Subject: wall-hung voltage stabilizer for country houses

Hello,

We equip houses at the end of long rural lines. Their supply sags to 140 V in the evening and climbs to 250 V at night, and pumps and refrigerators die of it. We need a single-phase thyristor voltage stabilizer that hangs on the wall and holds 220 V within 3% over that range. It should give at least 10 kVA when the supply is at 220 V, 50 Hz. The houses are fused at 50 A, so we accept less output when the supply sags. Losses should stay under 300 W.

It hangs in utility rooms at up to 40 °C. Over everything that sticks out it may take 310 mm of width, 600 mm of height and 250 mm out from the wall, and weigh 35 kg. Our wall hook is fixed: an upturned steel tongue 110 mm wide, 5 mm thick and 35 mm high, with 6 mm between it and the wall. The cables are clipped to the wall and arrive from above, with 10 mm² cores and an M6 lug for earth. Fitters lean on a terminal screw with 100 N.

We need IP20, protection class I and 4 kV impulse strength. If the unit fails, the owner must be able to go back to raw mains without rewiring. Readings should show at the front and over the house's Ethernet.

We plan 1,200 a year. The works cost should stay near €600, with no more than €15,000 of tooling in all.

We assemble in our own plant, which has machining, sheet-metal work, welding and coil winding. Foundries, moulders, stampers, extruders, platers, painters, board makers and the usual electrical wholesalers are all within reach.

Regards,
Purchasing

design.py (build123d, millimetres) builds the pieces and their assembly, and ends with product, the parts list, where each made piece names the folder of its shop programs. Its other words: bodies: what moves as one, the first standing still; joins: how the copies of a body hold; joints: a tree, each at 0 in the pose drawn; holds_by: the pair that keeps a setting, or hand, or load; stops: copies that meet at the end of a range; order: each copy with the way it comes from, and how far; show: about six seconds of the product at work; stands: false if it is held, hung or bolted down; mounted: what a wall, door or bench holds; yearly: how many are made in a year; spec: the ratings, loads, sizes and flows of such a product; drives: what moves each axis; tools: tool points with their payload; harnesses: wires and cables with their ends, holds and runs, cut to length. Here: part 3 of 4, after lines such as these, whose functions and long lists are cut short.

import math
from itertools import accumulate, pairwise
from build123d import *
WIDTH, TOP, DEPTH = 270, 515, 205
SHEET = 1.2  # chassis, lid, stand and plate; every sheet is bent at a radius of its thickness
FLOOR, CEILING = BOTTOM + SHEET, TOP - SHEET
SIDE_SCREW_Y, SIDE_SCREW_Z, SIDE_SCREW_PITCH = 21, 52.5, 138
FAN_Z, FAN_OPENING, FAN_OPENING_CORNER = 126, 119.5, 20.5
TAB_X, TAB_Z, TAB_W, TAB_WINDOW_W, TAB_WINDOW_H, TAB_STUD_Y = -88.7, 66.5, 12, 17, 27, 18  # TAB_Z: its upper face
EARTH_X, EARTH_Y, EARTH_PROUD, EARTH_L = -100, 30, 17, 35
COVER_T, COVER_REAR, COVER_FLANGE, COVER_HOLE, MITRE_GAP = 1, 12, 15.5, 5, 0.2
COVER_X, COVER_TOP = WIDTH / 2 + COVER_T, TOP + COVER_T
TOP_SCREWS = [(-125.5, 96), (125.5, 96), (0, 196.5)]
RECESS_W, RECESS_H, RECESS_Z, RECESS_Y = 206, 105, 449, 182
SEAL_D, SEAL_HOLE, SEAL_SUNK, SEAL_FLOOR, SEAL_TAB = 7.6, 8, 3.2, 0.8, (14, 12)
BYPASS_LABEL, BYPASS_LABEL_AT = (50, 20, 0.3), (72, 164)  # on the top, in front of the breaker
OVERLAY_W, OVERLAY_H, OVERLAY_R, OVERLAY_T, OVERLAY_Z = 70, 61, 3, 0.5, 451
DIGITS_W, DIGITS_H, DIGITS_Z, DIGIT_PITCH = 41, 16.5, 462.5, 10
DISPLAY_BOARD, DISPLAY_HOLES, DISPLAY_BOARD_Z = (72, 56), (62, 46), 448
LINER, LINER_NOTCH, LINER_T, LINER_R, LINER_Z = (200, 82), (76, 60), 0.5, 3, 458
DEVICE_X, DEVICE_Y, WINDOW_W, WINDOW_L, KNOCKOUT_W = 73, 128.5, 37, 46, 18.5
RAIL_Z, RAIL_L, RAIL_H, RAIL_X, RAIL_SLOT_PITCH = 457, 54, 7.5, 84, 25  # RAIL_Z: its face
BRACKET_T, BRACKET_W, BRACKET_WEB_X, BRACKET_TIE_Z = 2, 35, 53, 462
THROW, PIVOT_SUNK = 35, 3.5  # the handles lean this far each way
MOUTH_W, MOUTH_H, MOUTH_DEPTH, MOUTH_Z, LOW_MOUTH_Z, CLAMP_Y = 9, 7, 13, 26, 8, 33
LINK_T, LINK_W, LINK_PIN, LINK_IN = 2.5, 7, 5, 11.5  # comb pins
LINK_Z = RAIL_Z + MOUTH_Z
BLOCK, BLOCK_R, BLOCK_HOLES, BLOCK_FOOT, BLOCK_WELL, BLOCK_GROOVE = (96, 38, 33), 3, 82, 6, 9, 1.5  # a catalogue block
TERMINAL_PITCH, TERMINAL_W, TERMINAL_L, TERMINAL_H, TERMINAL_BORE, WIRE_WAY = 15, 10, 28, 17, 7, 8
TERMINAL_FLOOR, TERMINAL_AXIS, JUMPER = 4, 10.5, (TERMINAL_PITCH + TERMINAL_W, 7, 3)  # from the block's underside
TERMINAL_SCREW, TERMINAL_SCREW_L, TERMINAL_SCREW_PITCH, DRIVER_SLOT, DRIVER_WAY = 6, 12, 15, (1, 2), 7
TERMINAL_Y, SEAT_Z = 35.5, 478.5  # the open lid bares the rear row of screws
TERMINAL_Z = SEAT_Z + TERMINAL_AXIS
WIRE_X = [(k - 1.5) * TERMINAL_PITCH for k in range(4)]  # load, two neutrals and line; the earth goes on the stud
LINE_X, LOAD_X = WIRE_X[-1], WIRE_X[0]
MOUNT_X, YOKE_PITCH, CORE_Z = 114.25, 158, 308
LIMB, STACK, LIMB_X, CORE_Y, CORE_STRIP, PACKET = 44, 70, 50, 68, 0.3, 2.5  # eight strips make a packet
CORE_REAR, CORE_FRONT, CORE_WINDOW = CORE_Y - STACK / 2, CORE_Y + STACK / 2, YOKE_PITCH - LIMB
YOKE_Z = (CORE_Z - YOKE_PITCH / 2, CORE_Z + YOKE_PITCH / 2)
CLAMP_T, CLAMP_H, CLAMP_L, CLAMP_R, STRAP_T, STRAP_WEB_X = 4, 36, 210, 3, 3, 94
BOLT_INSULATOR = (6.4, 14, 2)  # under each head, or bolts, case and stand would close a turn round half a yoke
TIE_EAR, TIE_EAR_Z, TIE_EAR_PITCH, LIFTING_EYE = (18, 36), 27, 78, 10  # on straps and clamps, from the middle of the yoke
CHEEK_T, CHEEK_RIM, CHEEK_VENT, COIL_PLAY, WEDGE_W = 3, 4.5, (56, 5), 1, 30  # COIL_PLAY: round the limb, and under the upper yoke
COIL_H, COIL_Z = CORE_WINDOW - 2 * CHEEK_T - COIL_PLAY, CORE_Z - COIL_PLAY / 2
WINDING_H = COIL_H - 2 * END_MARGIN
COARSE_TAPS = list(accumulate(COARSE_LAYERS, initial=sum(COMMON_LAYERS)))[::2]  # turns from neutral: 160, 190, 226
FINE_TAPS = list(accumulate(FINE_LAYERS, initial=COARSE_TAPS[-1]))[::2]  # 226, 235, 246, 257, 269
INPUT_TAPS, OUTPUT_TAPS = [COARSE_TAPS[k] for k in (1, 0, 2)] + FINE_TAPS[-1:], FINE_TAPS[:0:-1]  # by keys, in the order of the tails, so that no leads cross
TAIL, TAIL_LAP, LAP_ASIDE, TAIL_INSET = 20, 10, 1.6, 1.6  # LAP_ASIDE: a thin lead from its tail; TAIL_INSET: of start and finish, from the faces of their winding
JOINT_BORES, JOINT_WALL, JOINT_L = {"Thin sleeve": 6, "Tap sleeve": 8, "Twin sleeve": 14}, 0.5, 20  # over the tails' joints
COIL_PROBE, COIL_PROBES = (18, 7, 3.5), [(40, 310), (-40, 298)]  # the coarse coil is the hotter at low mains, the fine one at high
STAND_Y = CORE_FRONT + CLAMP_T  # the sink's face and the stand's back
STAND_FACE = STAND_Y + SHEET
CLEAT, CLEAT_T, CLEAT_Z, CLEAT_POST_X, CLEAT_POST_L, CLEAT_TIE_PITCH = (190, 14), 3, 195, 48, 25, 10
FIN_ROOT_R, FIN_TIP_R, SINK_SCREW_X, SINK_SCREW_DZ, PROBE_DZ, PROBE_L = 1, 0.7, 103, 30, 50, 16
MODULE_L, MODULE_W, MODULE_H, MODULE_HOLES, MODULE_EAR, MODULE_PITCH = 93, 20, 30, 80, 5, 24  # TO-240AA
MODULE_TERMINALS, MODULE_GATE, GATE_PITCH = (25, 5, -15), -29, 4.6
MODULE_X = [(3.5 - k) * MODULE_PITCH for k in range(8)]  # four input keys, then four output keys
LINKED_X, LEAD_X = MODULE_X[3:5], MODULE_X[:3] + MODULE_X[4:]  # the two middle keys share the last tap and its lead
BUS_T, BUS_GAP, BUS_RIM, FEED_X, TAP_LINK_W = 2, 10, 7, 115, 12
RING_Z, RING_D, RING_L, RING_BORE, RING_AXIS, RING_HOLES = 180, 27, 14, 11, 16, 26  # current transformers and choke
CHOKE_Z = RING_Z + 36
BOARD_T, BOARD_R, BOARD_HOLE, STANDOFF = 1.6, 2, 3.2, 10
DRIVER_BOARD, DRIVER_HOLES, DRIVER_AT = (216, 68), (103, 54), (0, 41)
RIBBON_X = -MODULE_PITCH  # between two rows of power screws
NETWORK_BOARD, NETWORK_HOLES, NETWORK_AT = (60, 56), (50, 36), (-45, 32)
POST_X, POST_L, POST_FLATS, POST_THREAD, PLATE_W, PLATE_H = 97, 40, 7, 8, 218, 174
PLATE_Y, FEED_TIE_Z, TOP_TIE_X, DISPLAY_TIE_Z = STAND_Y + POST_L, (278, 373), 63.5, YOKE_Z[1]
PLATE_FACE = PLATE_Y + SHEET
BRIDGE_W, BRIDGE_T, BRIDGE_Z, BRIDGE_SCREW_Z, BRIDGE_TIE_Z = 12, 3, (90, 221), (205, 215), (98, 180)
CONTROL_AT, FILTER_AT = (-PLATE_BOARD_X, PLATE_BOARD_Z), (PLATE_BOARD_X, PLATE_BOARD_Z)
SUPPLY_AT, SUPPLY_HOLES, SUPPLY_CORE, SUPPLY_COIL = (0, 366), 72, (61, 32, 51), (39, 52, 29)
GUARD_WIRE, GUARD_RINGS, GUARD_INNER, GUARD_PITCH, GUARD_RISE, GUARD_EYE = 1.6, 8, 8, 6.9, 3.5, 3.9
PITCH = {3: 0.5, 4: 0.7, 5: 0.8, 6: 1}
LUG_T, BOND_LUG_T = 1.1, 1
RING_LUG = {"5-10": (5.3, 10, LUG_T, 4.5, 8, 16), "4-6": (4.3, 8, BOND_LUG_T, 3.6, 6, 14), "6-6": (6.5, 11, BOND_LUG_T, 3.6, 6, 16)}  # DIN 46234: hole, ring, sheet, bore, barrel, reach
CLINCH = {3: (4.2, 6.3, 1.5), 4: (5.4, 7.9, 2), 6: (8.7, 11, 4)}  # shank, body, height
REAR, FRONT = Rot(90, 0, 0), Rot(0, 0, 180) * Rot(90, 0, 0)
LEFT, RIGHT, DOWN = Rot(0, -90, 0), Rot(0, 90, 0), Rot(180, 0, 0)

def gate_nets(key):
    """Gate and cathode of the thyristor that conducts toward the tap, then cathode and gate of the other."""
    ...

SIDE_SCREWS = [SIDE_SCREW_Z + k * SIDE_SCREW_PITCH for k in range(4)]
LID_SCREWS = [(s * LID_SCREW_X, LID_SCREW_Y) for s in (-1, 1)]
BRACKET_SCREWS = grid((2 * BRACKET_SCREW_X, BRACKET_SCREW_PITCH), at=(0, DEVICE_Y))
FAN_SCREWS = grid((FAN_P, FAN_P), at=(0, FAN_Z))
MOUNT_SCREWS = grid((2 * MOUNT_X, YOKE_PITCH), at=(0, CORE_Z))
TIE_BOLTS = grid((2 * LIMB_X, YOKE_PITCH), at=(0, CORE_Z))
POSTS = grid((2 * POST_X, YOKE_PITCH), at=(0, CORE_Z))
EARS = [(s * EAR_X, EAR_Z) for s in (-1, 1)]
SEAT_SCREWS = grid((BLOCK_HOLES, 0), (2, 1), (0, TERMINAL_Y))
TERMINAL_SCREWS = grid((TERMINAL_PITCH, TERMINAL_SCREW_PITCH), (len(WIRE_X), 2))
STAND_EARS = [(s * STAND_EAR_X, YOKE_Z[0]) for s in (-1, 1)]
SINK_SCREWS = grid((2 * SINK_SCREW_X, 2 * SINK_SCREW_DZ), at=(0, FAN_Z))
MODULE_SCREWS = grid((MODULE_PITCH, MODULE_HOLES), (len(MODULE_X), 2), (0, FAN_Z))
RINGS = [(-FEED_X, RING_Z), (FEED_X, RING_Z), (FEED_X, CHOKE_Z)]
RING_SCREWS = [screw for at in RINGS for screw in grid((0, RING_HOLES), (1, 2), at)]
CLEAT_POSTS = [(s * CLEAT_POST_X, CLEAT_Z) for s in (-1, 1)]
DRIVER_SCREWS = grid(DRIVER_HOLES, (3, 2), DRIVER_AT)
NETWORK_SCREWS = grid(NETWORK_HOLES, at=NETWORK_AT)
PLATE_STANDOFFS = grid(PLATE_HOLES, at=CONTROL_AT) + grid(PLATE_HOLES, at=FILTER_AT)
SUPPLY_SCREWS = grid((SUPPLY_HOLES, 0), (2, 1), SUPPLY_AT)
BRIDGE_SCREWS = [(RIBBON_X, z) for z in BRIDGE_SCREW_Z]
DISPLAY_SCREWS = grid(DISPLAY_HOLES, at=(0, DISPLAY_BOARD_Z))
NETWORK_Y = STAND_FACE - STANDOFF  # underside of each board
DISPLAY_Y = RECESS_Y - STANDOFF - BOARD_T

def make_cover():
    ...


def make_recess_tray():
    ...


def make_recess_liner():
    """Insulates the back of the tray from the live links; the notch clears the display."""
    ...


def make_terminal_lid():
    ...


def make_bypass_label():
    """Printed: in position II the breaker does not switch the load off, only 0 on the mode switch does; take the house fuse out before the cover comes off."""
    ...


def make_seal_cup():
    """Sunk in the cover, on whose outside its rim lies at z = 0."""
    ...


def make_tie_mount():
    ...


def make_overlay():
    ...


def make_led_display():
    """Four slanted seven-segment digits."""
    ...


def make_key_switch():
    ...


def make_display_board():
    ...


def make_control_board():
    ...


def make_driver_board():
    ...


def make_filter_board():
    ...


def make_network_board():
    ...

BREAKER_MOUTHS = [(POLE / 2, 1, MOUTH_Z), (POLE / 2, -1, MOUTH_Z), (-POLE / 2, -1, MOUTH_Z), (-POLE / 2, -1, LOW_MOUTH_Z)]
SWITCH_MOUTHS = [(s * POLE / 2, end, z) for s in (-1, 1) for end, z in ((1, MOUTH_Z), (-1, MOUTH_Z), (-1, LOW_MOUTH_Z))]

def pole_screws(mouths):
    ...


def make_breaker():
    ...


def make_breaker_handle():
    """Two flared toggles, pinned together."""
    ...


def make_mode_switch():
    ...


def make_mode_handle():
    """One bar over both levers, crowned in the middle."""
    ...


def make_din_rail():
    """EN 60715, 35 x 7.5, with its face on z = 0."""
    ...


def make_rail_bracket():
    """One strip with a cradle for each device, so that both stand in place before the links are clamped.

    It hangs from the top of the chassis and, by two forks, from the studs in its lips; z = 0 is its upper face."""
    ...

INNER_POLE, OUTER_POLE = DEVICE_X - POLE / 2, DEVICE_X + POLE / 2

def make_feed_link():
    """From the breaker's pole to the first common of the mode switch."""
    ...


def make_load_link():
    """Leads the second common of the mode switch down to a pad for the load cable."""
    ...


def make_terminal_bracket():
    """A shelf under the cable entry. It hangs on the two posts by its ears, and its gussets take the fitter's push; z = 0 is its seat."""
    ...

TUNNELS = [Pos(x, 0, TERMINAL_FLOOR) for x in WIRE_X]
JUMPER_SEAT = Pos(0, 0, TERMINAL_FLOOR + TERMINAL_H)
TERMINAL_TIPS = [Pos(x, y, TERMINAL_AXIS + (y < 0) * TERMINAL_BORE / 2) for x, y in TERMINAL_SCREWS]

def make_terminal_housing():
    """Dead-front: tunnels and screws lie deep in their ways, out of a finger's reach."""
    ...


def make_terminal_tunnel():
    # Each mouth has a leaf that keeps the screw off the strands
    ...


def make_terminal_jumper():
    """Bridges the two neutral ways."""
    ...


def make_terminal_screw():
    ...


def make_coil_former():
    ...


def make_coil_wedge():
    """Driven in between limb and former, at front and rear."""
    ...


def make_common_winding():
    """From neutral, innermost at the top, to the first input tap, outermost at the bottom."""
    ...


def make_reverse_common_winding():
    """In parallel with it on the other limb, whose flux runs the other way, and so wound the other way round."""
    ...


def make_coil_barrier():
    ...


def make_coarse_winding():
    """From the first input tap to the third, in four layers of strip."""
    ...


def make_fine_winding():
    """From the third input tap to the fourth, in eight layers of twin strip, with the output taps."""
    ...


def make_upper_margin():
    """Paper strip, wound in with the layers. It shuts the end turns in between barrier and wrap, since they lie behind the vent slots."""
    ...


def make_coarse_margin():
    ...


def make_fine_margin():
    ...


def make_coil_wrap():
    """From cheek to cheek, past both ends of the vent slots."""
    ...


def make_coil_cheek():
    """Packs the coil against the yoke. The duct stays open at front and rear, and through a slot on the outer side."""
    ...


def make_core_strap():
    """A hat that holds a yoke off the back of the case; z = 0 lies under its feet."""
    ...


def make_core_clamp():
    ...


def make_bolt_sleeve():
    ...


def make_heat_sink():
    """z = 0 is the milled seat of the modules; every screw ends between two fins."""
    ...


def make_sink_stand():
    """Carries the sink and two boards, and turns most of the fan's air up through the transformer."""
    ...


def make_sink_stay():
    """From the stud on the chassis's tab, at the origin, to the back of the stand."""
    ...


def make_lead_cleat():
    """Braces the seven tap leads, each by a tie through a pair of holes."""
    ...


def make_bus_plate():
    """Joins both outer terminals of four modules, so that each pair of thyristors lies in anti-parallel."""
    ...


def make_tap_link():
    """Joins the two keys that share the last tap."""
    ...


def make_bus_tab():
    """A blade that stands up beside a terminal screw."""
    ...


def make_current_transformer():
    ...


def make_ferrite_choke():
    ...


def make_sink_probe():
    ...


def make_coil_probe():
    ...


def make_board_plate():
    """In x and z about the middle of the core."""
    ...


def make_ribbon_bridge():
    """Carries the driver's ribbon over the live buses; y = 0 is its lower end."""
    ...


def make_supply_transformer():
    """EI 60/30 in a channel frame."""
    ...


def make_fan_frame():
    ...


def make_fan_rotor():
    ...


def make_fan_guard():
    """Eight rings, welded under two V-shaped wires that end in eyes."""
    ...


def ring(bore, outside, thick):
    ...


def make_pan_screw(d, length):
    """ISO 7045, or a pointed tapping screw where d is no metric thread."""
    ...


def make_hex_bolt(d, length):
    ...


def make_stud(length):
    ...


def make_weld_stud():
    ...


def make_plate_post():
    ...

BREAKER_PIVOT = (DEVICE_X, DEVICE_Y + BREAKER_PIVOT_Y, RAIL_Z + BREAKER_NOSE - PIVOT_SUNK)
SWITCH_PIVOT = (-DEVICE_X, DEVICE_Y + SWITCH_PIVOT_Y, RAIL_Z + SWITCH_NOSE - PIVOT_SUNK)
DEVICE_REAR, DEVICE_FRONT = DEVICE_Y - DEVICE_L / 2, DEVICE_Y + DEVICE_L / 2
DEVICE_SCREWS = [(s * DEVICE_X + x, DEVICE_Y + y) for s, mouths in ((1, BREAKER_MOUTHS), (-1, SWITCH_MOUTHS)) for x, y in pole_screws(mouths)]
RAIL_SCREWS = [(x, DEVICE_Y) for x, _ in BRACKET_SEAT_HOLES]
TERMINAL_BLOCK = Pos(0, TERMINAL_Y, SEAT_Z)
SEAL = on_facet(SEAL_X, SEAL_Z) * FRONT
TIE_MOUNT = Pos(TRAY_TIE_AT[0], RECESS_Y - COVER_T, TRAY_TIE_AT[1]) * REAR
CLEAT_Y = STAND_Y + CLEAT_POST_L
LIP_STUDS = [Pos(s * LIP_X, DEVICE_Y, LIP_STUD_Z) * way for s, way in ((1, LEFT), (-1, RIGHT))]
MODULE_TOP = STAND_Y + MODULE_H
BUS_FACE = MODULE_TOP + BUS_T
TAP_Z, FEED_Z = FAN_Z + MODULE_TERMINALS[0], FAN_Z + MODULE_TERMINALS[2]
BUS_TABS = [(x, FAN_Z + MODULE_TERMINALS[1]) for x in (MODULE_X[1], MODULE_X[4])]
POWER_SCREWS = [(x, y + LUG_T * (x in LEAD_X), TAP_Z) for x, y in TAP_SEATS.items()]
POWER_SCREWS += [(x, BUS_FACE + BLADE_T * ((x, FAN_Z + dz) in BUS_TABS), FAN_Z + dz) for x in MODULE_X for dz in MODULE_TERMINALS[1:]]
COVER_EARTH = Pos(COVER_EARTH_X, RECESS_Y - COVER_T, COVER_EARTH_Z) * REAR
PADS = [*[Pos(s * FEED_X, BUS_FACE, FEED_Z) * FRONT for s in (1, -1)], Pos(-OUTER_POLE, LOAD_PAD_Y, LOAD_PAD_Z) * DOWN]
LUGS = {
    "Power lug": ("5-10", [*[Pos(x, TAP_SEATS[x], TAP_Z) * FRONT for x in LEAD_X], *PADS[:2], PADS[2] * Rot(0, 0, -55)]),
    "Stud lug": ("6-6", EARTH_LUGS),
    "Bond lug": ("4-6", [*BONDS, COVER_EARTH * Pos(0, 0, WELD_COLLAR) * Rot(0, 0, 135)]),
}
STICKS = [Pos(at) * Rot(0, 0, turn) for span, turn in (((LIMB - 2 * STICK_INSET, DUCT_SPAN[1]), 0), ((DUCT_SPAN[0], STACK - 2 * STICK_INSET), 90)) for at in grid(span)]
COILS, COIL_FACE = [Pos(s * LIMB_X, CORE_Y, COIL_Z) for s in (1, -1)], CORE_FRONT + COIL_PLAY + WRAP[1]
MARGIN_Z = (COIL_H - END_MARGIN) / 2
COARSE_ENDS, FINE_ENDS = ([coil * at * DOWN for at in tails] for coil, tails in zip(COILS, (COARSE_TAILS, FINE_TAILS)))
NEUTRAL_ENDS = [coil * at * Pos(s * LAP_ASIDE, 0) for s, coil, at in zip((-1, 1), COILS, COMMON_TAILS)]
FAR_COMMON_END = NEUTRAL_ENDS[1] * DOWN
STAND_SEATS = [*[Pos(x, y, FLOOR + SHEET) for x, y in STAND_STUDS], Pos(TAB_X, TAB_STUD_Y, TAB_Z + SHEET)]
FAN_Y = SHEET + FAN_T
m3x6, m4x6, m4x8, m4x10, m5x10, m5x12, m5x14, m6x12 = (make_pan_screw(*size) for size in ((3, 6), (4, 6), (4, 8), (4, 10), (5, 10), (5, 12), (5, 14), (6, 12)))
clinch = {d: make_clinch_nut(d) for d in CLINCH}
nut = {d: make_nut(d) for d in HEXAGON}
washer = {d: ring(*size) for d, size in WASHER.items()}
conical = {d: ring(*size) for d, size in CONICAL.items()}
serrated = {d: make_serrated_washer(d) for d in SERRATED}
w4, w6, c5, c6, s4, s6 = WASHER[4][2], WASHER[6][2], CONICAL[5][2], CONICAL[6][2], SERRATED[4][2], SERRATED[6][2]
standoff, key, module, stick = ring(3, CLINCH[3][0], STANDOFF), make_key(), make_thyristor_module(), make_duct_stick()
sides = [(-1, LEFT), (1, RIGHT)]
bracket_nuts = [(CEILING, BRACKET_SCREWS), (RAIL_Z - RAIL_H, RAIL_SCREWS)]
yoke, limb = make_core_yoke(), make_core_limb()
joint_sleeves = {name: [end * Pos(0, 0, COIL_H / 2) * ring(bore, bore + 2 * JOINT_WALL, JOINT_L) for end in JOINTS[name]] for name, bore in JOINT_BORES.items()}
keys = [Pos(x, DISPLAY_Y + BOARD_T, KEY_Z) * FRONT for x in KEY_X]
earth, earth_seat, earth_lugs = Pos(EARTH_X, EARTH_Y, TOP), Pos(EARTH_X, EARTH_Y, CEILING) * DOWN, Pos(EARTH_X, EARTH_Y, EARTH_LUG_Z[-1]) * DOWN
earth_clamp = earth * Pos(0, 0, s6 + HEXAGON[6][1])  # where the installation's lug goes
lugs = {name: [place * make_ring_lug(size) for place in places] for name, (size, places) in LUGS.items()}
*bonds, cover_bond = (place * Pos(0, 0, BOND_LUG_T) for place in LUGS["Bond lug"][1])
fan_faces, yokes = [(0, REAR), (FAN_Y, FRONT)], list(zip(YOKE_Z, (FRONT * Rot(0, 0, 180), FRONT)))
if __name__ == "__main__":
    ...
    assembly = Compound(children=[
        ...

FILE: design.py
        *[place * Pos(0, 0, z) * nut[6] for place, z in ((earth, s6), (earth_clamp, w6), (earth_seat, s6), (earth_lugs, w6 + s6))],  # Earth nut
        Pos(0, FAN_Y, FAN_Z) * REAR * make_fan_frame(),  # Fan frame-1
        Pos(0, FAN_Y, FAN_Z) * REAR * make_fan_rotor(),  # Fan rotor-1
        *[Pos(0, y, FAN_Z) * way * make_fan_guard() for y, way in fan_faces],  # Fan guard
        *[Pos(x, y, z) * way * Pos(0, 0, GUARD_WIRE) * make_pan_screw(4.8, 13) for y, way in fan_faces for x, z in FAN_SCREWS],  # Fan screw

        Pos(0, 0, SEAT_Z) * make_terminal_bracket(),  # Terminal bracket-1
        *[Pos(x, y, SEAT_Z - SHEET) * DOWN * clinch[4] for x, y in SEAT_SCREWS],  # Seat nut
        *[Pos(x, 2 * SHEET, z) * FRONT * m3x6 for x, z in EARS],  # Ear screw
        TERMINAL_BLOCK * make_terminal_housing(),  # Terminal housing-1

        *[TERMINAL_BLOCK * place * make_terminal_tunnel() for place in TUNNELS],  # Terminal tunnel
        TERMINAL_BLOCK * JUMPER_SEAT * make_terminal_jumper(),  # Terminal jumper-1
        *[TERMINAL_BLOCK * place * make_terminal_screw() for place in TERMINAL_TIPS],  # Terminal screw
        *[Pos(x, y, SEAT_Z + BLOCK_FOOT) * make_pan_screw(4, 12) for x, y in SEAT_SCREWS],  # Seat screw

        Pos(0, DEVICE_Y, CEILING) * make_rail_bracket(),  # Rail bracket-1
        *[Pos(x, y, z - BRACKET_T) * DOWN * clinch[4] for z, holes in bracket_nuts for x, y in holes],  # Bracket nut
        *[place * make_stud(10) for place in LIP_STUDS],  # Lip stud
        *[place * Pos(0, 0, SHEET + BRACKET_T) * serrated[4] for place in LIP_STUDS],  # Lip lock washer
        *[place * Pos(0, 0, SHEET + BRACKET_T + s4) * nut[4] for place in LIP_STUDS],  # Lip nut
        *[Pos(x, y, TOP) * m4x6 for x, y in BRACKET_SCREWS],  # Bracket screw
        *[Pos(s * RAIL_X, DEVICE_Y, RAIL_Z) * make_din_rail() for s in (1, -1)],  # DIN rail
        *[Pos(x, y, RAIL_Z - RAIL_H + 1) * m4x6 for x, y in RAIL_SCREWS],  # Rail screw
        Pos(DEVICE_X, DEVICE_Y, RAIL_Z) * make_breaker(),  # Breaker-1
        Pos(BREAKER_PIVOT) * Rot(THROW, 0, 0) * make_breaker_handle(),  # Breaker handle-1
        Pos(-DEVICE_X, DEVICE_Y, RAIL_Z) * make_mode_switch(),  # Mode switch-1
        Pos(SWITCH_PIVOT) * Rot(THROW, 0, 0) * make_mode_handle(),  # Mode handle-1
        Pos(0, DEVICE_FRONT, LINK_Z) * make_feed_link(),  # Feed link-1
        Pos(-OUTER_POLE, DEVICE_FRONT, LINK_Z) * make_load_link(),  # Load link-1
        *[Pos(x, y, LINK_Z + LINK_T + 10) * m4x10 for x, y in DEVICE_SCREWS],  # Pole screw

        *[Pos(0, CORE_Y, z) * REAR * Rot(0, 0, turn) * yoke for z, turn in zip(YOKE_Z, (0, 180))],  # Core yoke
        *[Pos(s * LIMB_X, CORE_Y, CORE_Z) * REAR * Rot(0, 0, s * 90) * limb for s in (1, -1)],  # Core limb
        *[place * make_coil_former() for place in COILS],  # Coil former
        *[place * Pos(0, s * (STACK + COIL_PLAY) / 2) * make_coil_wedge() for place in COILS for s in (-1, 1)],  # Coil wedge
        COILS[0] * make_common_winding(),  # Common winding-1
        COILS[1] * make_reverse_common_winding(),  # Reverse common winding-1
        *[place * at * stick for place in COILS for at in STICKS],  # Duct stick
        *[place * make_coil_barrier() for place in COILS],  # Coil barrier
        COILS[0] * make_coarse_winding(),  # Coarse winding-1
        COILS[1] * make_fine_winding(),  # Fine winding-1
        *[place * Pos(0, 0, MARGIN_Z) * make_upper_margin() for place in COILS],  # Upper margin
        COILS[0] * Pos(0, 0, -MARGIN_Z) * make_coarse_margin(),  # Coarse margin-1
        COILS[1] * Pos(0, 0, -MARGIN_Z) * make_fine_margin(),  # Fine margin-1
        *joint_sleeves["Thin sleeve"],  # Thin sleeve
        *joint_sleeves["Tap sleeve"],  # Tap sleeve
        *joint_sleeves["Twin sleeve"],  # Twin sleeve
        *[place * make_coil_wrap() for place in COILS],  # Coil wrap
        *[place * Pos(0, 0, z) * Rot(0, 0, turn) * make_coil_cheek() for z in (-COIL_H / 2 - CHEEK_T, COIL_H / 2) for place, turn in zip(COILS, (0, 180))],  # Coil cheek
        *[Pos(x, COIL_FACE, z) * FRONT * make_coil_probe() for x, z in COIL_PROBES],  # Coil probe
        *[Pos(0, SHEET, z) * way * make_core_strap() for z, way in yokes],  # Core strap
        *[Pos(x, SHEET + STRAP_T, z) * FRONT * clinch[6] for x, z in MOUNT_SCREWS],  # Strap nut
        *[Pos(0, CORE_FRONT, z) * way * make_core_clamp() for z, way in yokes],  # Core clamp
        *[Pos(x, CORE_REAR, z) * FRONT * make_bolt_sleeve() for x, z in TIE_BOLTS],  # Bolt sleeve
        *[Pos(x, STAND_Y, z) * FRONT * ring(*BOLT_INSULATOR) for x, z in TIE_BOLTS],  # Insulating washer
        *[Pos(x, STAND_Y + BOLT_INSULATOR[2], z) * FRONT * washer[6] for x, z in TIE_BOLTS],  # Bolt washer
        *[Pos(x, STAND_Y + BOLT_INSULATOR[2] + w6, z) * FRONT * make_hex_bolt(6, 90) for x, z in TIE_BOLTS],  # Core bolt
        *[Pos(x, CORE_REAR - STRAP_T, z) * REAR * conical[6] for x, z in TIE_BOLTS],  # Core washer
        *[Pos(x, CORE_REAR - STRAP_T - c6, z) * REAR * nut[6] for x, z in TIE_BOLTS],  # Core nut
        *[Pos(x, 0, z) * REAR * conical[6] for x, z in MOUNT_SCREWS],  # Mount washer
        *[Pos(x, -c6, z) * REAR * m6x12 for x, z in MOUNT_SCREWS],  # Mount screw
        *lugs["Bond lug"],  # Bond lug
        *[place * serrated[4] for place in bonds],  # Bond lock washer
        *[place * Pos(0, 0, s4) * m4x6 for place in bonds],  # Bond screw

        Pos(0, STAND_Y, 0) * make_sink_stand(),  # Sink stand-1
        Pos(TAB_X, TAB_STUD_Y, TAB_Z) * make_sink_stay(),  # Sink stay-1
        *[place * serrated[4] for place in STAND_SEATS],  # Stand lock washer
        *[place * Pos(0, 0, s4) * nut[4] for place in STAND_SEATS],  # Stand nut
        *[Pos(x, STAND_FACE, z) * FRONT * serrated[4] for x, z in STAND_EARS],  # Stand lock washer
        *[Pos(x, STAND_FACE + s4, z) * FRONT * m4x6 for x, z in STAND_EARS],  # Stand screw
        Pos(0, STAND_Y, FAN_Z) * FRONT * make_heat_sink(),  # Heat sink-1
        *[Pos(x, STAND_FACE, z) * FRONT * m4x10 for x, z in SINK_SCREWS],  # Sink screw
        *[Pos(x, STAND_Y, FAN_Z) * FRONT * module for x in MODULE_X],  # Thyristor module
        *[Pos(x, STAND_Y + MODULE_EAR, z) * FRONT * conical[5] for x, z in MODULE_SCREWS],  # Module washer
        *[Pos(x, STAND_Y + MODULE_EAR + c5, z) * FRONT * m5x14 for x, z in MODULE_SCREWS],  # Module screw
        *[Pos(0, MODULE_TOP + BUS_T / 2, FAN_Z) * way * make_bus_plate() for way in (REAR, FRONT)],  # Bus plate
        Pos(0, MODULE_TOP, TAP_Z) * FRONT * make_tap_link(),  # Tap link-1
        *[Pos(x, BUS_FACE, z) * FRONT * Rot(0, 0, 180) * make_bus_tab() for x, z in BUS_TABS],  # Bus tab
        *[Pos(at) * FRONT * conical[5] for at in POWER_SCREWS],  # Power washer
        *[Pos(at) * FRONT * Pos(0, 0, c5) * m5x10 for at in POWER_SCREWS],  # Power screw
        *lugs["Power lug"],  # Power lug
        *[place * Pos(0, 0, LUG_T) * conical[5] for place in PADS],  # Lug washer
        *[place * Pos(0, 0, LUG_T + c5) * m5x12 for place in PADS],  # Lug screw
        *[place * Pos(0, 0, -t) * DOWN * nut[5] for place, t in zip(PADS, (BUS_T, BUS_T, LINK_T))],  # Lug nut
        Pos(0, STAND_Y, FAN_Z + PROBE_DZ) * FRONT * make_sink_probe(),  # Sink probe-1
        Pos(0, STAND_Y + 0.8, FAN_Z + PROBE_DZ) * FRONT * m3x6,  # Probe screw-1
        *[Pos(x, STAND_FACE, z) * FRONT * make_current_transformer() for x, z in RINGS[:2]],  # Current transformer
        Pos(FEED_X, STAND_FACE, CHOKE_Z) * FRONT * make_ferrite_choke(),  # Ferrite choke-1
        *[Pos(x, STAND_Y, z) * REAR * clinch[3] for x, z in RING_SCREWS],  # Unit nut
        *[Pos(x, STAND_FACE + 2, z) * FRONT * m3x6 for x, z in RING_SCREWS],  # Unit screw
        *[Pos(x, STAND_Y, z) * FRONT * ring(3, CLINCH[3][0], CLEAT_POST_L) for x, z in CLEAT_POSTS],  # Cleat post
        Pos(0, CLEAT_Y + CLEAT_T, CLEAT_Z) * REAR * make_lead_cleat(),  # Lead cleat-1
        *[Pos(x, CLEAT_Y + CLEAT_T, z) * FRONT * make_pan_screw(3, 8) for x, z in CLEAT_POSTS],  # Cleat screw
        *[Pos(x, STAND_Y, z) * FRONT * standoff for x, z in DRIVER_SCREWS],  # Standoff
        Pos(DRIVER_AT[0], STAND_Y + STANDOFF, DRIVER_AT[1]) * FRONT * make_driver_board(),  # Driver board-1
        *[Pos(x, STAND_Y + STANDOFF + BOARD_T, z) * FRONT * m3x6 for x, z in DRIVER_SCREWS],  # Board screw
        *[Pos(x, STAND_FACE, z) * REAR * standoff for x, z in NETWORK_SCREWS],  # Standoff
        Pos(NETWORK_AT[0], NETWORK_Y, NETWORK_AT[1]) * REAR * make_network_board(),  # Network board-1
        *[Pos(x, NETWORK_Y - BOARD_T, z) * REAR * m3x6 for x, z in NETWORK_SCREWS],  # Board screw

        *[Pos(x, STAND_Y, z) * FRONT * make_plate_post() for x, z in POSTS],  # Plate post
        *[Pos(x, CORE_FRONT, z) * REAR * nut[4] for x, z in POSTS],  # Post nut
        Pos(0, PLATE_FACE, CORE_Z) * REAR * make_board_plate(),  # Board plate-1
        *[Pos(x, PLATE_FACE, z) * FRONT * serrated[4] for x, z in POSTS],  # Plate lock washer
        *[Pos(x, PLATE_FACE + s4, z) * FRONT * m4x8 for x, z in POSTS],  # Plate screw
        *[Pos(x, PLATE_Y, z) * FRONT * standoff for x, z in PLATE_STANDOFFS],  # Standoff
        Pos(CONTROL_AT[0], PLATE_Y + STANDOFF, CONTROL_AT[1]) * FRONT * make_control_board(),  # Control board-1
        Pos(FILTER_AT[0], PLATE_Y + STANDOFF, FILTER_AT[1]) * FRONT * make_filter_board(),  # Filter board-1
        *[Pos(x, PLATE_Y + STANDOFF + BOARD_T, z) * FRONT * m3x6 for x, z in PLATE_STANDOFFS],  # Board screw
        Pos(SUPPLY_AT[0], PLATE_FACE, SUPPLY_AT[1]) * FRONT * make_supply_transformer(),  # Supply transformer-1
        Pos(RIBBON_X, PLATE_FACE, BRIDGE_Z[0]) * FRONT * make_ribbon_bridge(),  # Ribbon bridge-1
        *[Pos(x, PLATE_Y, z) * REAR * clinch[3] for x, z in SUPPLY_SCREWS + BRIDGE_SCREWS],  # Unit nut
        *[Pos(x, PLATE_FACE + t, z) * FRONT * m3x6 for places, t in ((SUPPLY_SCREWS, 1), (BRIDGE_SCREWS, BRIDGE_T)) for x, z in places],  # Unit screw

        make_cover(),  # Cover-1
        Pos(0, RECESS_Y, RECESS_Z) * FRONT * make_recess_tray(),  # Recess tray-1
        Pos(0, RECESS_Y - COVER_T, LINER_Z) * REAR * make_recess_liner(),  # Recess liner-1
        TIE_MOUNT * make_tie_mount(),  # Tie mount-1
        COVER_EARTH * make_weld_stud(),  # Cover earth stud-1
        cover_bond * washer[4],  # Cover earth washer-1
        cover_bond * Pos(0, 0, w4) * serrated[4],  # Bond lock washer-3
        cover_bond * Pos(0, 0, w4 + s4) * nut[4],  # Cover earth nut-1
        *[Pos(x, RECESS_Y, z) * REAR * standoff for x, z in DISPLAY_SCREWS],  # Standoff
        Pos(0, DISPLAY_Y, DISPLAY_BOARD_Z) * FRONT * make_display_board(),  # Display board-1
        *[Pos(x, DISPLAY_Y, z) * REAR * m3x6 for x, z in DISPLAY_SCREWS],  # Board screw
        Pos(0, DISPLAY_Y + BOARD_T, DIGITS_Z) * FRONT * make_led_display(),  # LED display-1
        *[place * make_key_switch() for place in keys],  # Key switch
        *[place * key for place in keys[::3]],  # Outer key
        *[place * key for place in keys[1:3]],  # Inner key
        Pos(0, RECESS_Y, OVERLAY_Z) * FRONT * make_overlay(),  # Overlay-1
        *[Pos(s * COVER_X, SIDE_SCREW_Y, z) * way * m4x6 for s, way in sides for z in SIDE_SCREWS],  # Cover screw
        *[Pos(x, y, COVER_TOP) * m4x6 for x, y in TOP_SCREWS],  # Cover screw
        SEAL * make_seal_cup(),  # Seal cup-1
        SEAL * Pos(0, 0, SEAL_FLOOR - SEAL_SUNK) * m3x6,  # Seal screw-1
        Pos(0, 0, TOP) * make_terminal_lid(),  # Terminal lid-1
        *[Pos(x, y, TOP + SHEET) * serrated[4] for x, y in LID_SCREWS],  # Lid lock washer
        *[Pos(x, y, TOP + SHEET + s4) * m4x6 for x, y in LID_SCREWS],  # Lid screw
        Pos(*BYPASS_LABEL_AT, TOP) * make_bypass_label(),  # Bypass label-1
    ])


# ================================================================ product
def copies(name, first, last=None):
    """Name-1 to Name-first, or Name-first to Name-last."""
    return [f"{name}-{k}" for k in (range(first, last + 1) if last else range(1, first + 1))]


def put(what, way=None, travel=30):
    step = {"put": [what] if isinstance(what, str) else what}
    return step | {"from": way, "travel": travel} if way else step


def wind(what):
    return {"put": [what], "in_place": "wound"}


def joined(names, to, how):
    return [[name, to, how] for name in names]


def tapped(d, start, end, male=False):
    return {"male": male, "d": d, "pitch": PITCH[d], "from": start, "to": end}


PX, NX, PY, NY, PZ, NZ = [1, 0, 0], [-1, 0, 0], [0, 1, 0], [0, -1, 0], [0, 0, 1], [0, 0, -1]
SEAL_WAY = Plane(SEAL).z_dir
PAINT = "#dcdee4 paint"
MADE = {
    "Chassis": ("steel DC01", PAINT),
    "Hanger": ("steel DC01", PAINT),
    "Cover": ("steel DC01", PAINT),
    "Recess tray": ("steel DC01", PAINT),
    "Terminal lid": ("steel DC01", PAINT),
    "Terminal bracket": ("galvanised steel DX51D", "zinc steel"),
    "Overlay": ("PC", "#2b2d36 plastic"),
    "Bypass label": ("PC", "white plastic"),
    "Recess liner": ("PC V0", "white plastic"),
    "Rail bracket": ("galvanised steel DX51D", "zinc steel"),
    "Feed link": ("copper ETP", "#8a2f22 plastic"),
    "Load link": ("copper ETP", "#8a2f22 plastic"),
    "Bus plate": ("copper ETP", "tin"),
    "Tap link": ("copper ETP", "tin"),
    "Core yoke": ("grain-oriented electrical steel", "dark grey steel"),
    "Core limb": ("grain-oriented electrical steel", "dark grey steel"),
    "Coil former": ("insulation winding", "#b98a3e plastic"),  # glass cloth and resin; barrier and margins are aramid paper, the wrap polyester tape
    "Coil wedge": ("G10 laminate", "#b9b56a plastic"),
    "Common winding": ("copper winding", "copper"),
    "Reverse common winding": ("copper winding", "copper"),
    "Duct stick": ("pultruded GRP", "#d9d4b8 plastic"),
    "Coil barrier": ("insulation winding", "#b98a3e plastic"),
    "Coarse winding": ("copper winding", "copper"),
    "Fine winding": ("copper winding", "copper"),
    **{f"{name} margin": ("insulation winding", "#b98a3e plastic") for name in ("Upper", "Coarse", "Fine")},
    "Coil wrap": ("insulation winding", "clear"),
    "Coil cheek": ("G10 laminate", "#7a4a1c plastic"),
    "Bolt sleeve": ("filament-wound GRP", "#7a4a1c plastic"),
    "Core strap": ("mild steel S235", "zinc steel"),
    "Core clamp": ("mild steel S235", "zinc steel"),
    "Core ledge": ("steel DC01", PAINT),
    "Sink stand": ("steel DC01", "zinc steel"),
    "Sink stay": ("steel DC01", "zinc steel"),
    "Heat sink": ("aluminium 6063-T6", "aluminium"),
    "Lead cleat": ("G10 laminate", "#b9b56a plastic"),
    "Board plate": ("galvanised steel DX51D", "zinc steel"),
    "Ribbon bridge": ("G10 laminate", "#b9b56a plastic"),
    **{f"{name} board": ("FR4", "green plastic") for name in ("Control", "Driver", "Filter", "Network", "Display")},  # the two controllers lack their firmware
}
STANDARD = {
    "ISO7045 M3x6": ["Board screw", "Unit screw", "Probe screw", "Seal screw", "Ear screw"],
    "ISO7045 M3x8": ["Cleat screw"],
    "ISO7045 M4x6": ["Cover screw", "Lid screw", "Bracket screw", "Rail screw", "Stand screw", "Bond screw"],
    "ISO7045 M4x8": ["Plate screw"],
    "ISO7045 M4x10": ["Spacer screw", "Pole screw", "Sink screw"],  # the pole screws come captive in breaker and switch, and each lower terminal has one more
    "ISO7045 M4x12": ["Seat screw"],
    "ISO7045 M5x10": ["Power screw"],
    "ISO7045 M5x12": ["Lug screw"],
    "ISO7045 M5x14": ["Module screw"],
    "ISO7045 M6x12": ["Mount screw"],
    "TAPPING 4.8x13": ["Fan screw"],
    f"ROD M6x{EARTH_L}": ["Earth stud"],
    "ISO4017 M6x90": ["Core bolt"],
    "ISO4032 M4": ["Stand nut", "Cover earth nut", "Lip nut", "Post nut"],
    "ISO4032 M5": ["Lug nut"],
    "ISO4032 M6": ["Earth nut", "Core nut"],
    "ISO7089 M4": ["Cover earth washer"],
    "ISO7089 M6": ["Earth washer", "Bolt washer"],
    "CLINCH M3": ["Unit nut", "Seal nut"],
    "CLINCH M4": ["Case nut", "Seat nut", "Bracket nut"],
    "CLINCH M6": ["Strap nut"],
    "STUD M4x10": ["Stand stud", "Lip stud"],  # studs and standoffs have heads that are pressed flush into the sheet
    "STANDOFF M3x10": ["Standoff"],
    f"STANDOFF M3x{CLEAT_POST_L}": ["Cleat post"],
}
FAN = {"bought": "axial fan with brushless motor, 120 x 120 x 38, 12 V 6.6 W, 185 m3/h", "material": "PBT-GF30", "finish": "black plastic"}
BREAKER = {"bought": "circuit breaker 1-pole B50 230 V 6 kA with shunt trip for 110 to 415 V AC, 2 modules, terminals 25 mm2", "material": "PA6-GF30 V0"}
MODE_SWITCH = {"bought": "modular changeover switch I-0-II with detents, 2-pole 63 A 230 V", "material": "PA6-GF30 V0"}
TERMINALS = {"bought": "dead-front terminal block, 4 ways, 16 mm2, 690 V 76 A, with a jumper on the middle two"}
KEY = {"bought": "tactile switch 6 x 6 with square cap, 1.6 N", "material": "PA6"}
BREAKER_THREADS, SWITCH_THREADS = ([tapped(4, [x, y, MOUTH_Z + LINK_T + 9], [x, y, MOUTH_Z + MOUTH_H]) for x, y in pole_screws(mouths)] for mouths in (BREAKER_MOUTHS, SWITCH_MOUTHS))
UNITS = {
    "Fan frame": FAN | {"grams": 180},
    "Fan rotor": FAN | {"grams": 124},
    "Fan guard": {"bought": "wire finger guard for a 120 mm fan", "material": "mild steel", "finish": "chrome", "grams": 30},
    "Wall spacer": {"bought": "rubber foot 24 x 18, screw hole M4", "material": "rubber", "finish": "black rubber", "grams": 6},  # a steel washer is moulded into its seat
    "Seal cup": {"bought": "sealing cup for an M3 screw, sunk, rim 9.5", "material": "PA6", "finish": "black plastic", "grams": 0.1},
    "Tie mount": {"bought": "self-adhesive cable tie mount 19 x 19", "material": "PA6", "finish": "white plastic", "grams": 0.8},
    "Terminal housing": TERMINALS | {"material": "PA6-GF30 V0", "finish": "black plastic", "grams": 70},  # it is cored out from below
    "Terminal tunnel": TERMINALS | {"material": "brass", "finish": "nickel", "grams": 27,
                                    "threads": [tapped(TERMINAL_SCREW, [0, y, TERMINAL_H], [0, y, TERMINAL_AXIS - TERMINAL_FLOOR + TERMINAL_BORE / 2]) for _, y in TERMINAL_SCREWS[:2]]},
    "Terminal jumper": TERMINALS | {"material": "copper", "finish": "nickel", "grams": 4.7},
    "Terminal screw": TERMINALS | {"material": "zinc steel", "finish": "zinc steel", "grams": 2.2, "threads": [tapped(TERMINAL_SCREW, [0, 0, 0], [0, 0, TERMINAL_SCREW_L], male=True)]},
    **{name: {"bought": f"braided glass sleeving, polyurethane coated, class F, 4 kV, bore {bore}, cut to {JOINT_L}", "material": "fabric", "finish": "#c9a24a plastic", "grams": round(0.05 * bore, 1)}
       for name, bore in JOINT_BORES.items()},
    "DIN rail": {"bought": "top-hat rail EN 60715 35 x 7.5, slotted, 54 long", "material": "galvanised steel DX51D", "finish": "zinc steel", "grams": 19},
    "Breaker": BREAKER | {"finish": "white plastic", "grams": 200, "threads": BREAKER_THREADS},
    "Breaker handle": BREAKER | {"finish": "black plastic", "grams": 5},
    "Mode switch": MODE_SWITCH | {"finish": "white plastic", "grams": 160, "threads": SWITCH_THREADS},
    "Mode handle": MODE_SWITCH | {"finish": "#0f9a22 plastic", "grams": 7},
    "Thyristor module": {"bought": "dual thyristor module TO-240AA, 1200 V 110 A", "material": "PBT-GF30 V0", "finish": "#e4e2da plastic", "grams": 81,
                         "threads": [tapped(5, [0, y, MODULE_H], [0, y, MODULE_H - 11]) for y in MODULE_TERMINALS]},
    "Current transformer": {"bought": "current transformer 100 A / 50 mA, window 11, screw foot, with leads", "material": "PBT-GF30 V0", "finish": "black plastic", "grams": 25},
    "Ferrite choke": {"bought": "ferrite ring core in a case, window 11, screw foot", "material": "PBT-GF30 V0", "finish": "dark grey plastic", "grams": 25},
    "Supply transformer": {"bought": "control transformer EI 60/30, 230 V / 24 V, 35 VA, for 120 to 280 V, with leads and thermal fuse", "material": "electrical steel", "finish": "zinc steel", "grams": 800},
    "Sink probe": {"bought": "NTC thermistor 10k in a ring lug M3, with leads", "material": "copper", "finish": "tin", "grams": 1.2},
    "Coil probe": {"bought": "NTC thermistor 10k, flat, insulated for 4 kV, with leads", "material": "cast epoxy", "finish": "black plastic", "grams": 2},

    "LED display": {"bought": "LED display, 4 digits of 7 segments, 41 x 16.5", "material": "cast epoxy", "finish": "black plastic", "inside": "grey plastic", "grams": 7},
    "Key switch": KEY | {"finish": "black plastic", "grams": 0.3},
    "Outer key": KEY | {"finish": "#d8432a plastic", "grams": 0.4},
    "Inner key": KEY | {"finish": "white plastic", "grams": 0.4},
    "Plate post": {"bought": "male-female hexagon standoff M4 x 40 + 8, 7 across flats, brass", "material": "brass", "finish": "brass", "grams": 14.4,
                   "threads": [tapped(4, [0, 0, -1.5 * PITCH[4]], [0, 0, -POST_THREAD], male=True), tapped(4, [0, 0, POST_L], [0, 0, POST_L - POST_THREAD])]},
    "Cover earth stud": {"bought": "weld stud M4 x 8, ISO 13918 PT, steel 4.8, copper plated", "material": "mild steel S235", "finish": "copper plated steel", "grams": 0.8,
                         "threads": [tapped(4, [0, 0, 1.5], [0, 0, 8], male=True)]},
    **{name: {"bought": f"crimp ring lug DIN 46234 {size}", "material": "copper", "finish": "tin", "grams": grams} for (name, (size, _)), grams in zip(LUGS.items(), (2.2, 1.6, 1.4))},
    "Bus tab": {"bought": "quick-connect tab 6.3 x 0.8, angled, hole M5", "material": "brass", "finish": "tin", "grams": 0.9},
    "Earth lock washer": {"bought": "serrated lock washer DIN 6798 A M6", "material": "spring steel", "finish": "zinc steel", "grams": 0.3},
    **{f"{name} lock washer": {"bought": "serrated lock washer DIN 6798 A M4", "material": "spring steel", "finish": "zinc steel", "grams": 0.1} for name in ("Bond", "Stand", "Lip", "Plate", "Lid")},
    "Insulating washer": {"bought": "insulating washer M6, 6.4 x 14 x 2, glass-epoxy", "material": "G10 laminate", "finish": "#b9b56a plastic", "grams": 0.4},
    "Ear post": {"bought": "STANDOFF M3x10", "finish": PAINT},
    **{f"{name} washer": {"bought": "conical washer DIN 6796 M5", "material": "spring steel", "finish": "zinc steel", "grams": 0.7} for name in ("Module", "Power", "Lug")},
    **{f"{name} washer": {"bought": "conical washer DIN 6796 M6", "material": "spring steel", "finish": "zinc steel", "grams": 1.4} for name in ("Core", "Mount")},
}
KEYS = {"menu": "Outer key-1", "up": "Inner key-1", "down": "Inner key-2", "enter": "Outer key-2"}


def duct_sticks(k):
    return copies("Duct stick", (k - 1) * len(STICKS) + 1, k * len(STICKS))


WINDINGS = {1: ("Common winding-1", "Coarse winding-1"), 2: ("Reverse common winding-1", "Fine winding-1")}
MARGINS = {1: ("Coarse margin-1", "Upper margin-1"), 2: ("Fine margin-1", "Upper margin-2")}
COMMON_SLEEVES = {1: ["Thin sleeve-1"], 2: copies("Thin sleeve", 2, 3)}
SERIES_SLEEVES = {1: ["Tap sleeve-1", *copies("Twin sleeve", 2)], 2: copies("Tap sleeve", 2, 6)}  # they stand on the lower margin


def coil_steps(k):
    common, series = WINDINGS[k]
    return {"group": f"coil {k}", "steps": [put(f"Coil former-{k}"), wind(common), put(duct_sticks(k), PZ, 120), *map(wind, (f"Coil barrier-{k}", series, *MARGINS[k], f"Coil wrap-{k}"))]}


def varnished(k):
    """What the dip bonds in one coil, to its limb, and in one yoke."""
    (common, series), former, barrier = WINDINGS[k], f"Coil former-{k}", f"Coil barrier-{k}"
    wedges, (cheeks, sleeves) = copies("Coil wedge", 2 * k - 1, 2 * k), ([f"{name}-{k}", f"{name}-{k + 2}"] for name in ("Coil cheek", "Bolt sleeve"))
    bonds = ((wedges, f"Core limb-{k}"), (sleeves, f"Core yoke-{k}"), ([common, *wedges, *cheeks], former), (duct_sticks(k) + COMMON_SLEEVES[k], common),
             ([series, *duct_sticks(k), *MARGINS[k]], barrier), ([series, f"Coil probe-{k}", *MARGINS[k]], f"Coil wrap-{k}"), (SERIES_SLEEVES[k], MARGINS[k][0]))
    return [join for names, to in bonds for join in joined(names, to, "glue")]


def strap_steps(k):
    return {"group": f"strap {k}", "steps": [put(f"Core strap-{k}"), put([f"Strap nut-{k}", f"Strap nut-{k + 2}"], PY)]}


def onto_stud(copy):
    return {"put": [copy], "path": [[0, 0, -25], [0, 16, 0], [-70, 0, 0]]}


# Supplies and what they feed:
#   mains, 132 to 259 V, 50 A: line terminal, breaker, feed link, mode switch, choke, current transformer, input bus, one of four input keys, tap
#   output, 220 V, 50 A: tap, one of four output keys, output bus, current transformer, mode switch, load link, load terminal
#   bypass: line terminal, supply clamp of the breaker, bypass lead, mode switch in position II, load link, load terminal; both buses are parted
#   filter board, mains, from a tab on each bus through a 6 A fuse: varistors, capacitors and voltage sensing;
#     through 250 mA the supply transformer; its solid-state relay feeds the breaker's shunt trip, which is dead in bypass
#   supply transformer, 24 V 1.45 A: control board, whose regulator and input capacitors are 100 V types
#   control board, 12 V 1 A: fan (fan and network harness), driver board (ribbon), trip relay (sense lead)
#   control board, 5 V 0.5 A: display board, network board; inputs for three probes and both current transformers;
#     input current that the output doesn't account for means a shorted key, and trips the breaker
#   driver board, 12 V 0.2 A: a pulse transformer and a gate lead for each key
#   earth: the installation's conductor to the stud, outside; stud to cover and to core clamp; core clamp to filter board and board plate;
#     serrated washers bond the lid, the rail bracket and the stand to the chassis
POWER_WIRE, TWIN_PITCH = "10 mm2 silicone", 6.6
SENSE_WIRE = "2.5 mm2 silicone"  # ahead of the filter board's fuses: it bears what the breaker lets through
EARTH_WIRE = "6 mm2 flex green-yellow"  # protective bonding behind the house's 50 A fuse, to IEC 62368-1
HIGH_ENTRY_Z, LOW_ENTRY_Z = (RAIL_Z + z + MOUTH_H / 2 for z in (MOUTH_Z, LOW_MOUTH_Z))


def lug(on, name, k):
    """The mouth of a lug's barrel."""
    size, places = LUGS[name]
    _, _, t, bore, _, reach = RING_LUG[size]
    mouth = Plane(places[k - 1] * Pos(0, reach, t + bore / 2))
    return {"on": on, "drawn": f"{name}-{k}", "by": f"ring M{size[0]}", "at": list(mouth.origin), "out": list(mouth.y_dir), "row": list(mouth.z_dir)}


def ferrule(on, at, out):
    return {"on": on, "by": "ferrule", "at": at, "out": out}


def tunnel(x):
    return ferrule(f"Terminal tunnel-{WIRE_X.index(x) + 1}", [x, TERMINAL_Y + TERMINAL_L / 2, TERMINAL_Z], PY)


def tail_joint(on, end, side=0):
    """A lead that is lapped on a tail's stripped tip, bound with copper wire and soldered; where two share a tail, side is 1 and -1."""
    tip = Plane(end * Pos(side * TWIN_PITCH / 2, 0, WINDING_H / 2 + TAIL))
    return {"on": on, "by": "solder", "at": list(tip.origin), "out": list(tip.z_dir)}


def tap(turns, side=1):
    """The start and the finish of the coarse winding each take a key's lead, and on their inner side a link to the other limb."""
    if turns in COARSE_TAPS:
        return tail_joint("Coarse winding-1", COARSE_ENDS[COARSE_TAPS.index(turns)], side * (turns in COARSE_TAPS[::2]))
    return tail_joint("Fine winding-1", FINE_ENDS[FINE_TAPS.index(turns)])


def socket(board, ref, **more):
    return {"board": f"{board} board-1", "ref": ref, **more}


def own_lead(on, at, out, row):
    return {"on": on, "by": "lead", "at": at, "out": out, "row": row}


def supply_lead(side):
    return own_lead("Supply transformer-1", [SUPPLY_AT[0] + side * SUPPLY_COIL[0] / 2, PLATE_FACE + SUPPLY_CORE[2] / 2 + 6, SUPPLY_AT[1] - SUPPLY_COIL[1] / 2 + 5], [side, 0, 0], PY)


def through_rings(side):
    heights = [z for x, z in RINGS if x == side * FEED_X]
    return [[side * FEED_X, STAND_FACE + RING_AXIS, z] for z in (max(heights) + RING_L, min(heights) - RING_L)]


def tie(on, at, along):
    return {"tie": on, "at": at, "along": along}


def feed_ties(side):
    """On the flat of the plate, between a slot and the edge."""
    return {name: tie("Board plate-1", [side * (PLATE_W / 2 - 2.5), PLATE_Y - 4, z], NZ) for name, z in zip(("lower", "upper"), FEED_TIE_Z)}


def ear_tie(x):
    return tie("Core strap-2", [x, CORE_REAR - STRAP_T - 4, YOKE_Z[1] + TIE_EAR_Z + 5], PX)


def bracket_tie(x, radius):
    """On the inward side of the bracket's upright at x."""
    return tie("Rail bracket-1", [x - math.copysign(BRACKET_T / 2 + radius, x), DEVICE_Y - BRACKET_W / 2 + 2, BRACKET_TIE_Z], PZ)


def probe_lead(k):
    x, z = COIL_PROBES[k - 1]
    return own_lead(f"Coil probe-{k}", [x - COIL_PROBE[0] / 2, COIL_FACE + COIL_PROBE[2] / 2, z], NX, PZ)


def pin_to_pin(nets, a, b, size, colours, amps, pins=range(1, 7)):
    """One wire for each net, from the pins of a in turn to those pins of b."""
    return [[net, f"{a}.{k}", f"{b}.{pin}", f"{size} {colour}", amps] for k, (net, colour, pin) in enumerate(zip(nets, colours.split(), pins), 1)]


def gate_lead(key):
    """From a key's four pins down to the socket under it."""
    x, z = MODULE_X[key - 1], FAN_Z + MODULE_GATE
    tabs = {"on": f"Thyristor module-{key}", "by": "flag 2.8", "at": [x, MODULE_TOP, z], "out": NZ, "row": NX, "pitch": GATE_PITCH}
    return {"name": f"Gates {key}", "after": "Driver board-1", "ends": {"key": tabs, "board": socket("Driver", f"J{key}")},
            "runs": [["key", 36, "board"]], "wires": pin_to_pin(gate_nets(key), "key", "board", "AWG22 PTFE", "yellow red black white", 0.15, (1, 2, 4, 5))}


def lead(name, net, wire, amps, a, b, *via, holds=None, after="Stud lug-2", **run):
    """A harness of one wire from end a to end b."""
    return {"name": name, "after": after, "ends": {"a": a, "b": b}, "holds": holds or {}, "runs": [{"via": ["a", *via, "b"], **run}], "wires": [[net, "a.1", "b.1", wire, amps]]}


def prewired(harness, *ends, after="Load link-1"):
    """Those ends are made on the bench, and the rest follows at the harness's own step. The switchgear is wired so, since the top of the case covers the pole screws."""
    later = {"after": harness["after"]}
    return harness | {"after": after, "ends": {name: at if name in ends else at | later for name, at in harness["ends"].items()},
                      "holds": {name: at | later for name, at in harness["holds"].items()}}


BEFORE_DIP = "Core nut-1"  # the transformer gets all its leads on the bench, once the core is bolted
TAP_LENGTHS, LUG_LENGTH = (57, 55, 54, 54, 49, 50, 57), 28.5
KEY_TAPS = dict(zip(MODULE_X, INPUT_TAPS + OUTPUT_TAPS))
COMMON_NET, SERIES_NET = f"T{COARSE_TAPS[0]}", f"T{FINE_TAPS[0]}"
HARNESSES = [
    *[prewired(lead(f"Tap {KEY_TAPS[x]}", f"T{KEY_TAPS[x]}", f"{POWER_WIRE} white", 50, tap(KEY_TAPS[x]), lug(f"Thyristor module-{MODULE_X.index(x) + 1}", "Power lug", k),
                    length, "cleat", LUG_LENGTH, holds={"cleat": tie("Lead cleat-1", [x, CLEAT_Y + CLEAT_T + 3.4, CLEAT_Z], NZ)}, after="Power lug-1"), "a", after=BEFORE_DIP)
      for k, (x, length) in enumerate(zip(LEAD_X, TAP_LENGTHS), 1)],
    lead("Series link", SERIES_NET, f"{POWER_WIRE} white", 50, tap(FINE_TAPS[0], -1), tail_joint("Fine winding-1", FINE_ENDS[0]), 67, [-5, 121, 217], after=BEFORE_DIP),
    lead("Common link", COMMON_NET, "4 mm2 silicone white", 15, tail_joint("Reverse common winding-1", FAR_COMMON_END), tap(COARSE_TAPS[0], -1),
         100, [-26, 113, 221], [0, 112, 220], [22, 113, 221], after=BEFORE_DIP),
    prewired({"name": "Neutral", "after": "@autotransformer",
              "ends": {**{f"coil {k}": tail_joint(WINDINGS[k][0], end) for k, end in enumerate(NEUTRAL_ENDS, 1)}, "block": tunnel(WIRE_X[1])},
              "holds": {"clamp": tie("Core clamp-2", [(TIE_EAR[0] + LIFTING_EYE) / 4, STAND_Y + 5, YOKE_Z[1] + TIE_EAR_Z], PZ)},
              "runs": [["coil 1", 57, "clamp"], ["coil 2", 70, "clamp"], ["clamp", 115, [-4, 96, 471], "block"]],
              "wires": [["N", f"coil {k}.1", "block.1", "4 mm2 silicone blue", 15] for k in (1, 2)]}, "coil 1", "coil 2", after=BEFORE_DIP),  # in one twin ferrule
    prewired(lead("Line", "L", f"{POWER_WIRE} brown", 50, tunnel(LINE_X), ferrule("Breaker-1", [OUTER_POLE + TWIN_PITCH / 2, DEVICE_REAR, HIGH_ENTRY_Z], NY),
                  142, [27, 74, 474], [41, 69, 452], [63, 60, 451], [78, 62, 474], after="@switchgear"), "b"),
    # In one twin ferrule with the line, and over the other leads to the second pole of the mode switch
    lead("Bypass", "L", f"{POWER_WIRE} brown", 50, ferrule("Breaker-1", [OUTER_POLE - TWIN_PITCH / 2, DEVICE_REAR, HIGH_ENTRY_Z], NY),
         ferrule("Mode switch-1", [-OUTER_POLE, DEVICE_REAR, HIGH_ENTRY_Z], NY), 188, [66, 69, 499], [0, 68, 503], [-69, 69, 499], after="Load link-1"),
    lead("Load", "LOAD", f"{POWER_WIRE} black", 50, lug("Load link-1", "Power lug", 10), tunnel(LOAD_X),
         138, [-46, 130, 434], [-29, 108, 460], [-23, 80, 485], after="Power lug-10"),
    prewired(lead("Input feed", "IN", f"{POWER_WIRE} brown", 50, ferrule("Mode switch-1", [-INNER_POLE, DEVICE_REAR, LOW_ENTRY_Z], NY), lug("Bus plate-1", "Power lug", 8),
                  118, [-60, 56, 460], [-38, 28, 423], "middle ear", TIE_EAR_PITCH, "outer ear", 170, [118, 27, 419], [114, 116, 408], "upper", FEED_TIE_Z[1] - FEED_TIE_Z[0], "lower", 162, *through_rings(1),
                  holds=feed_ties(1) | {"middle ear": ear_tie(0), "outer ear": ear_tie(TIE_EAR_PITCH)}, dressed=True, cover="sleeve"), "a"),
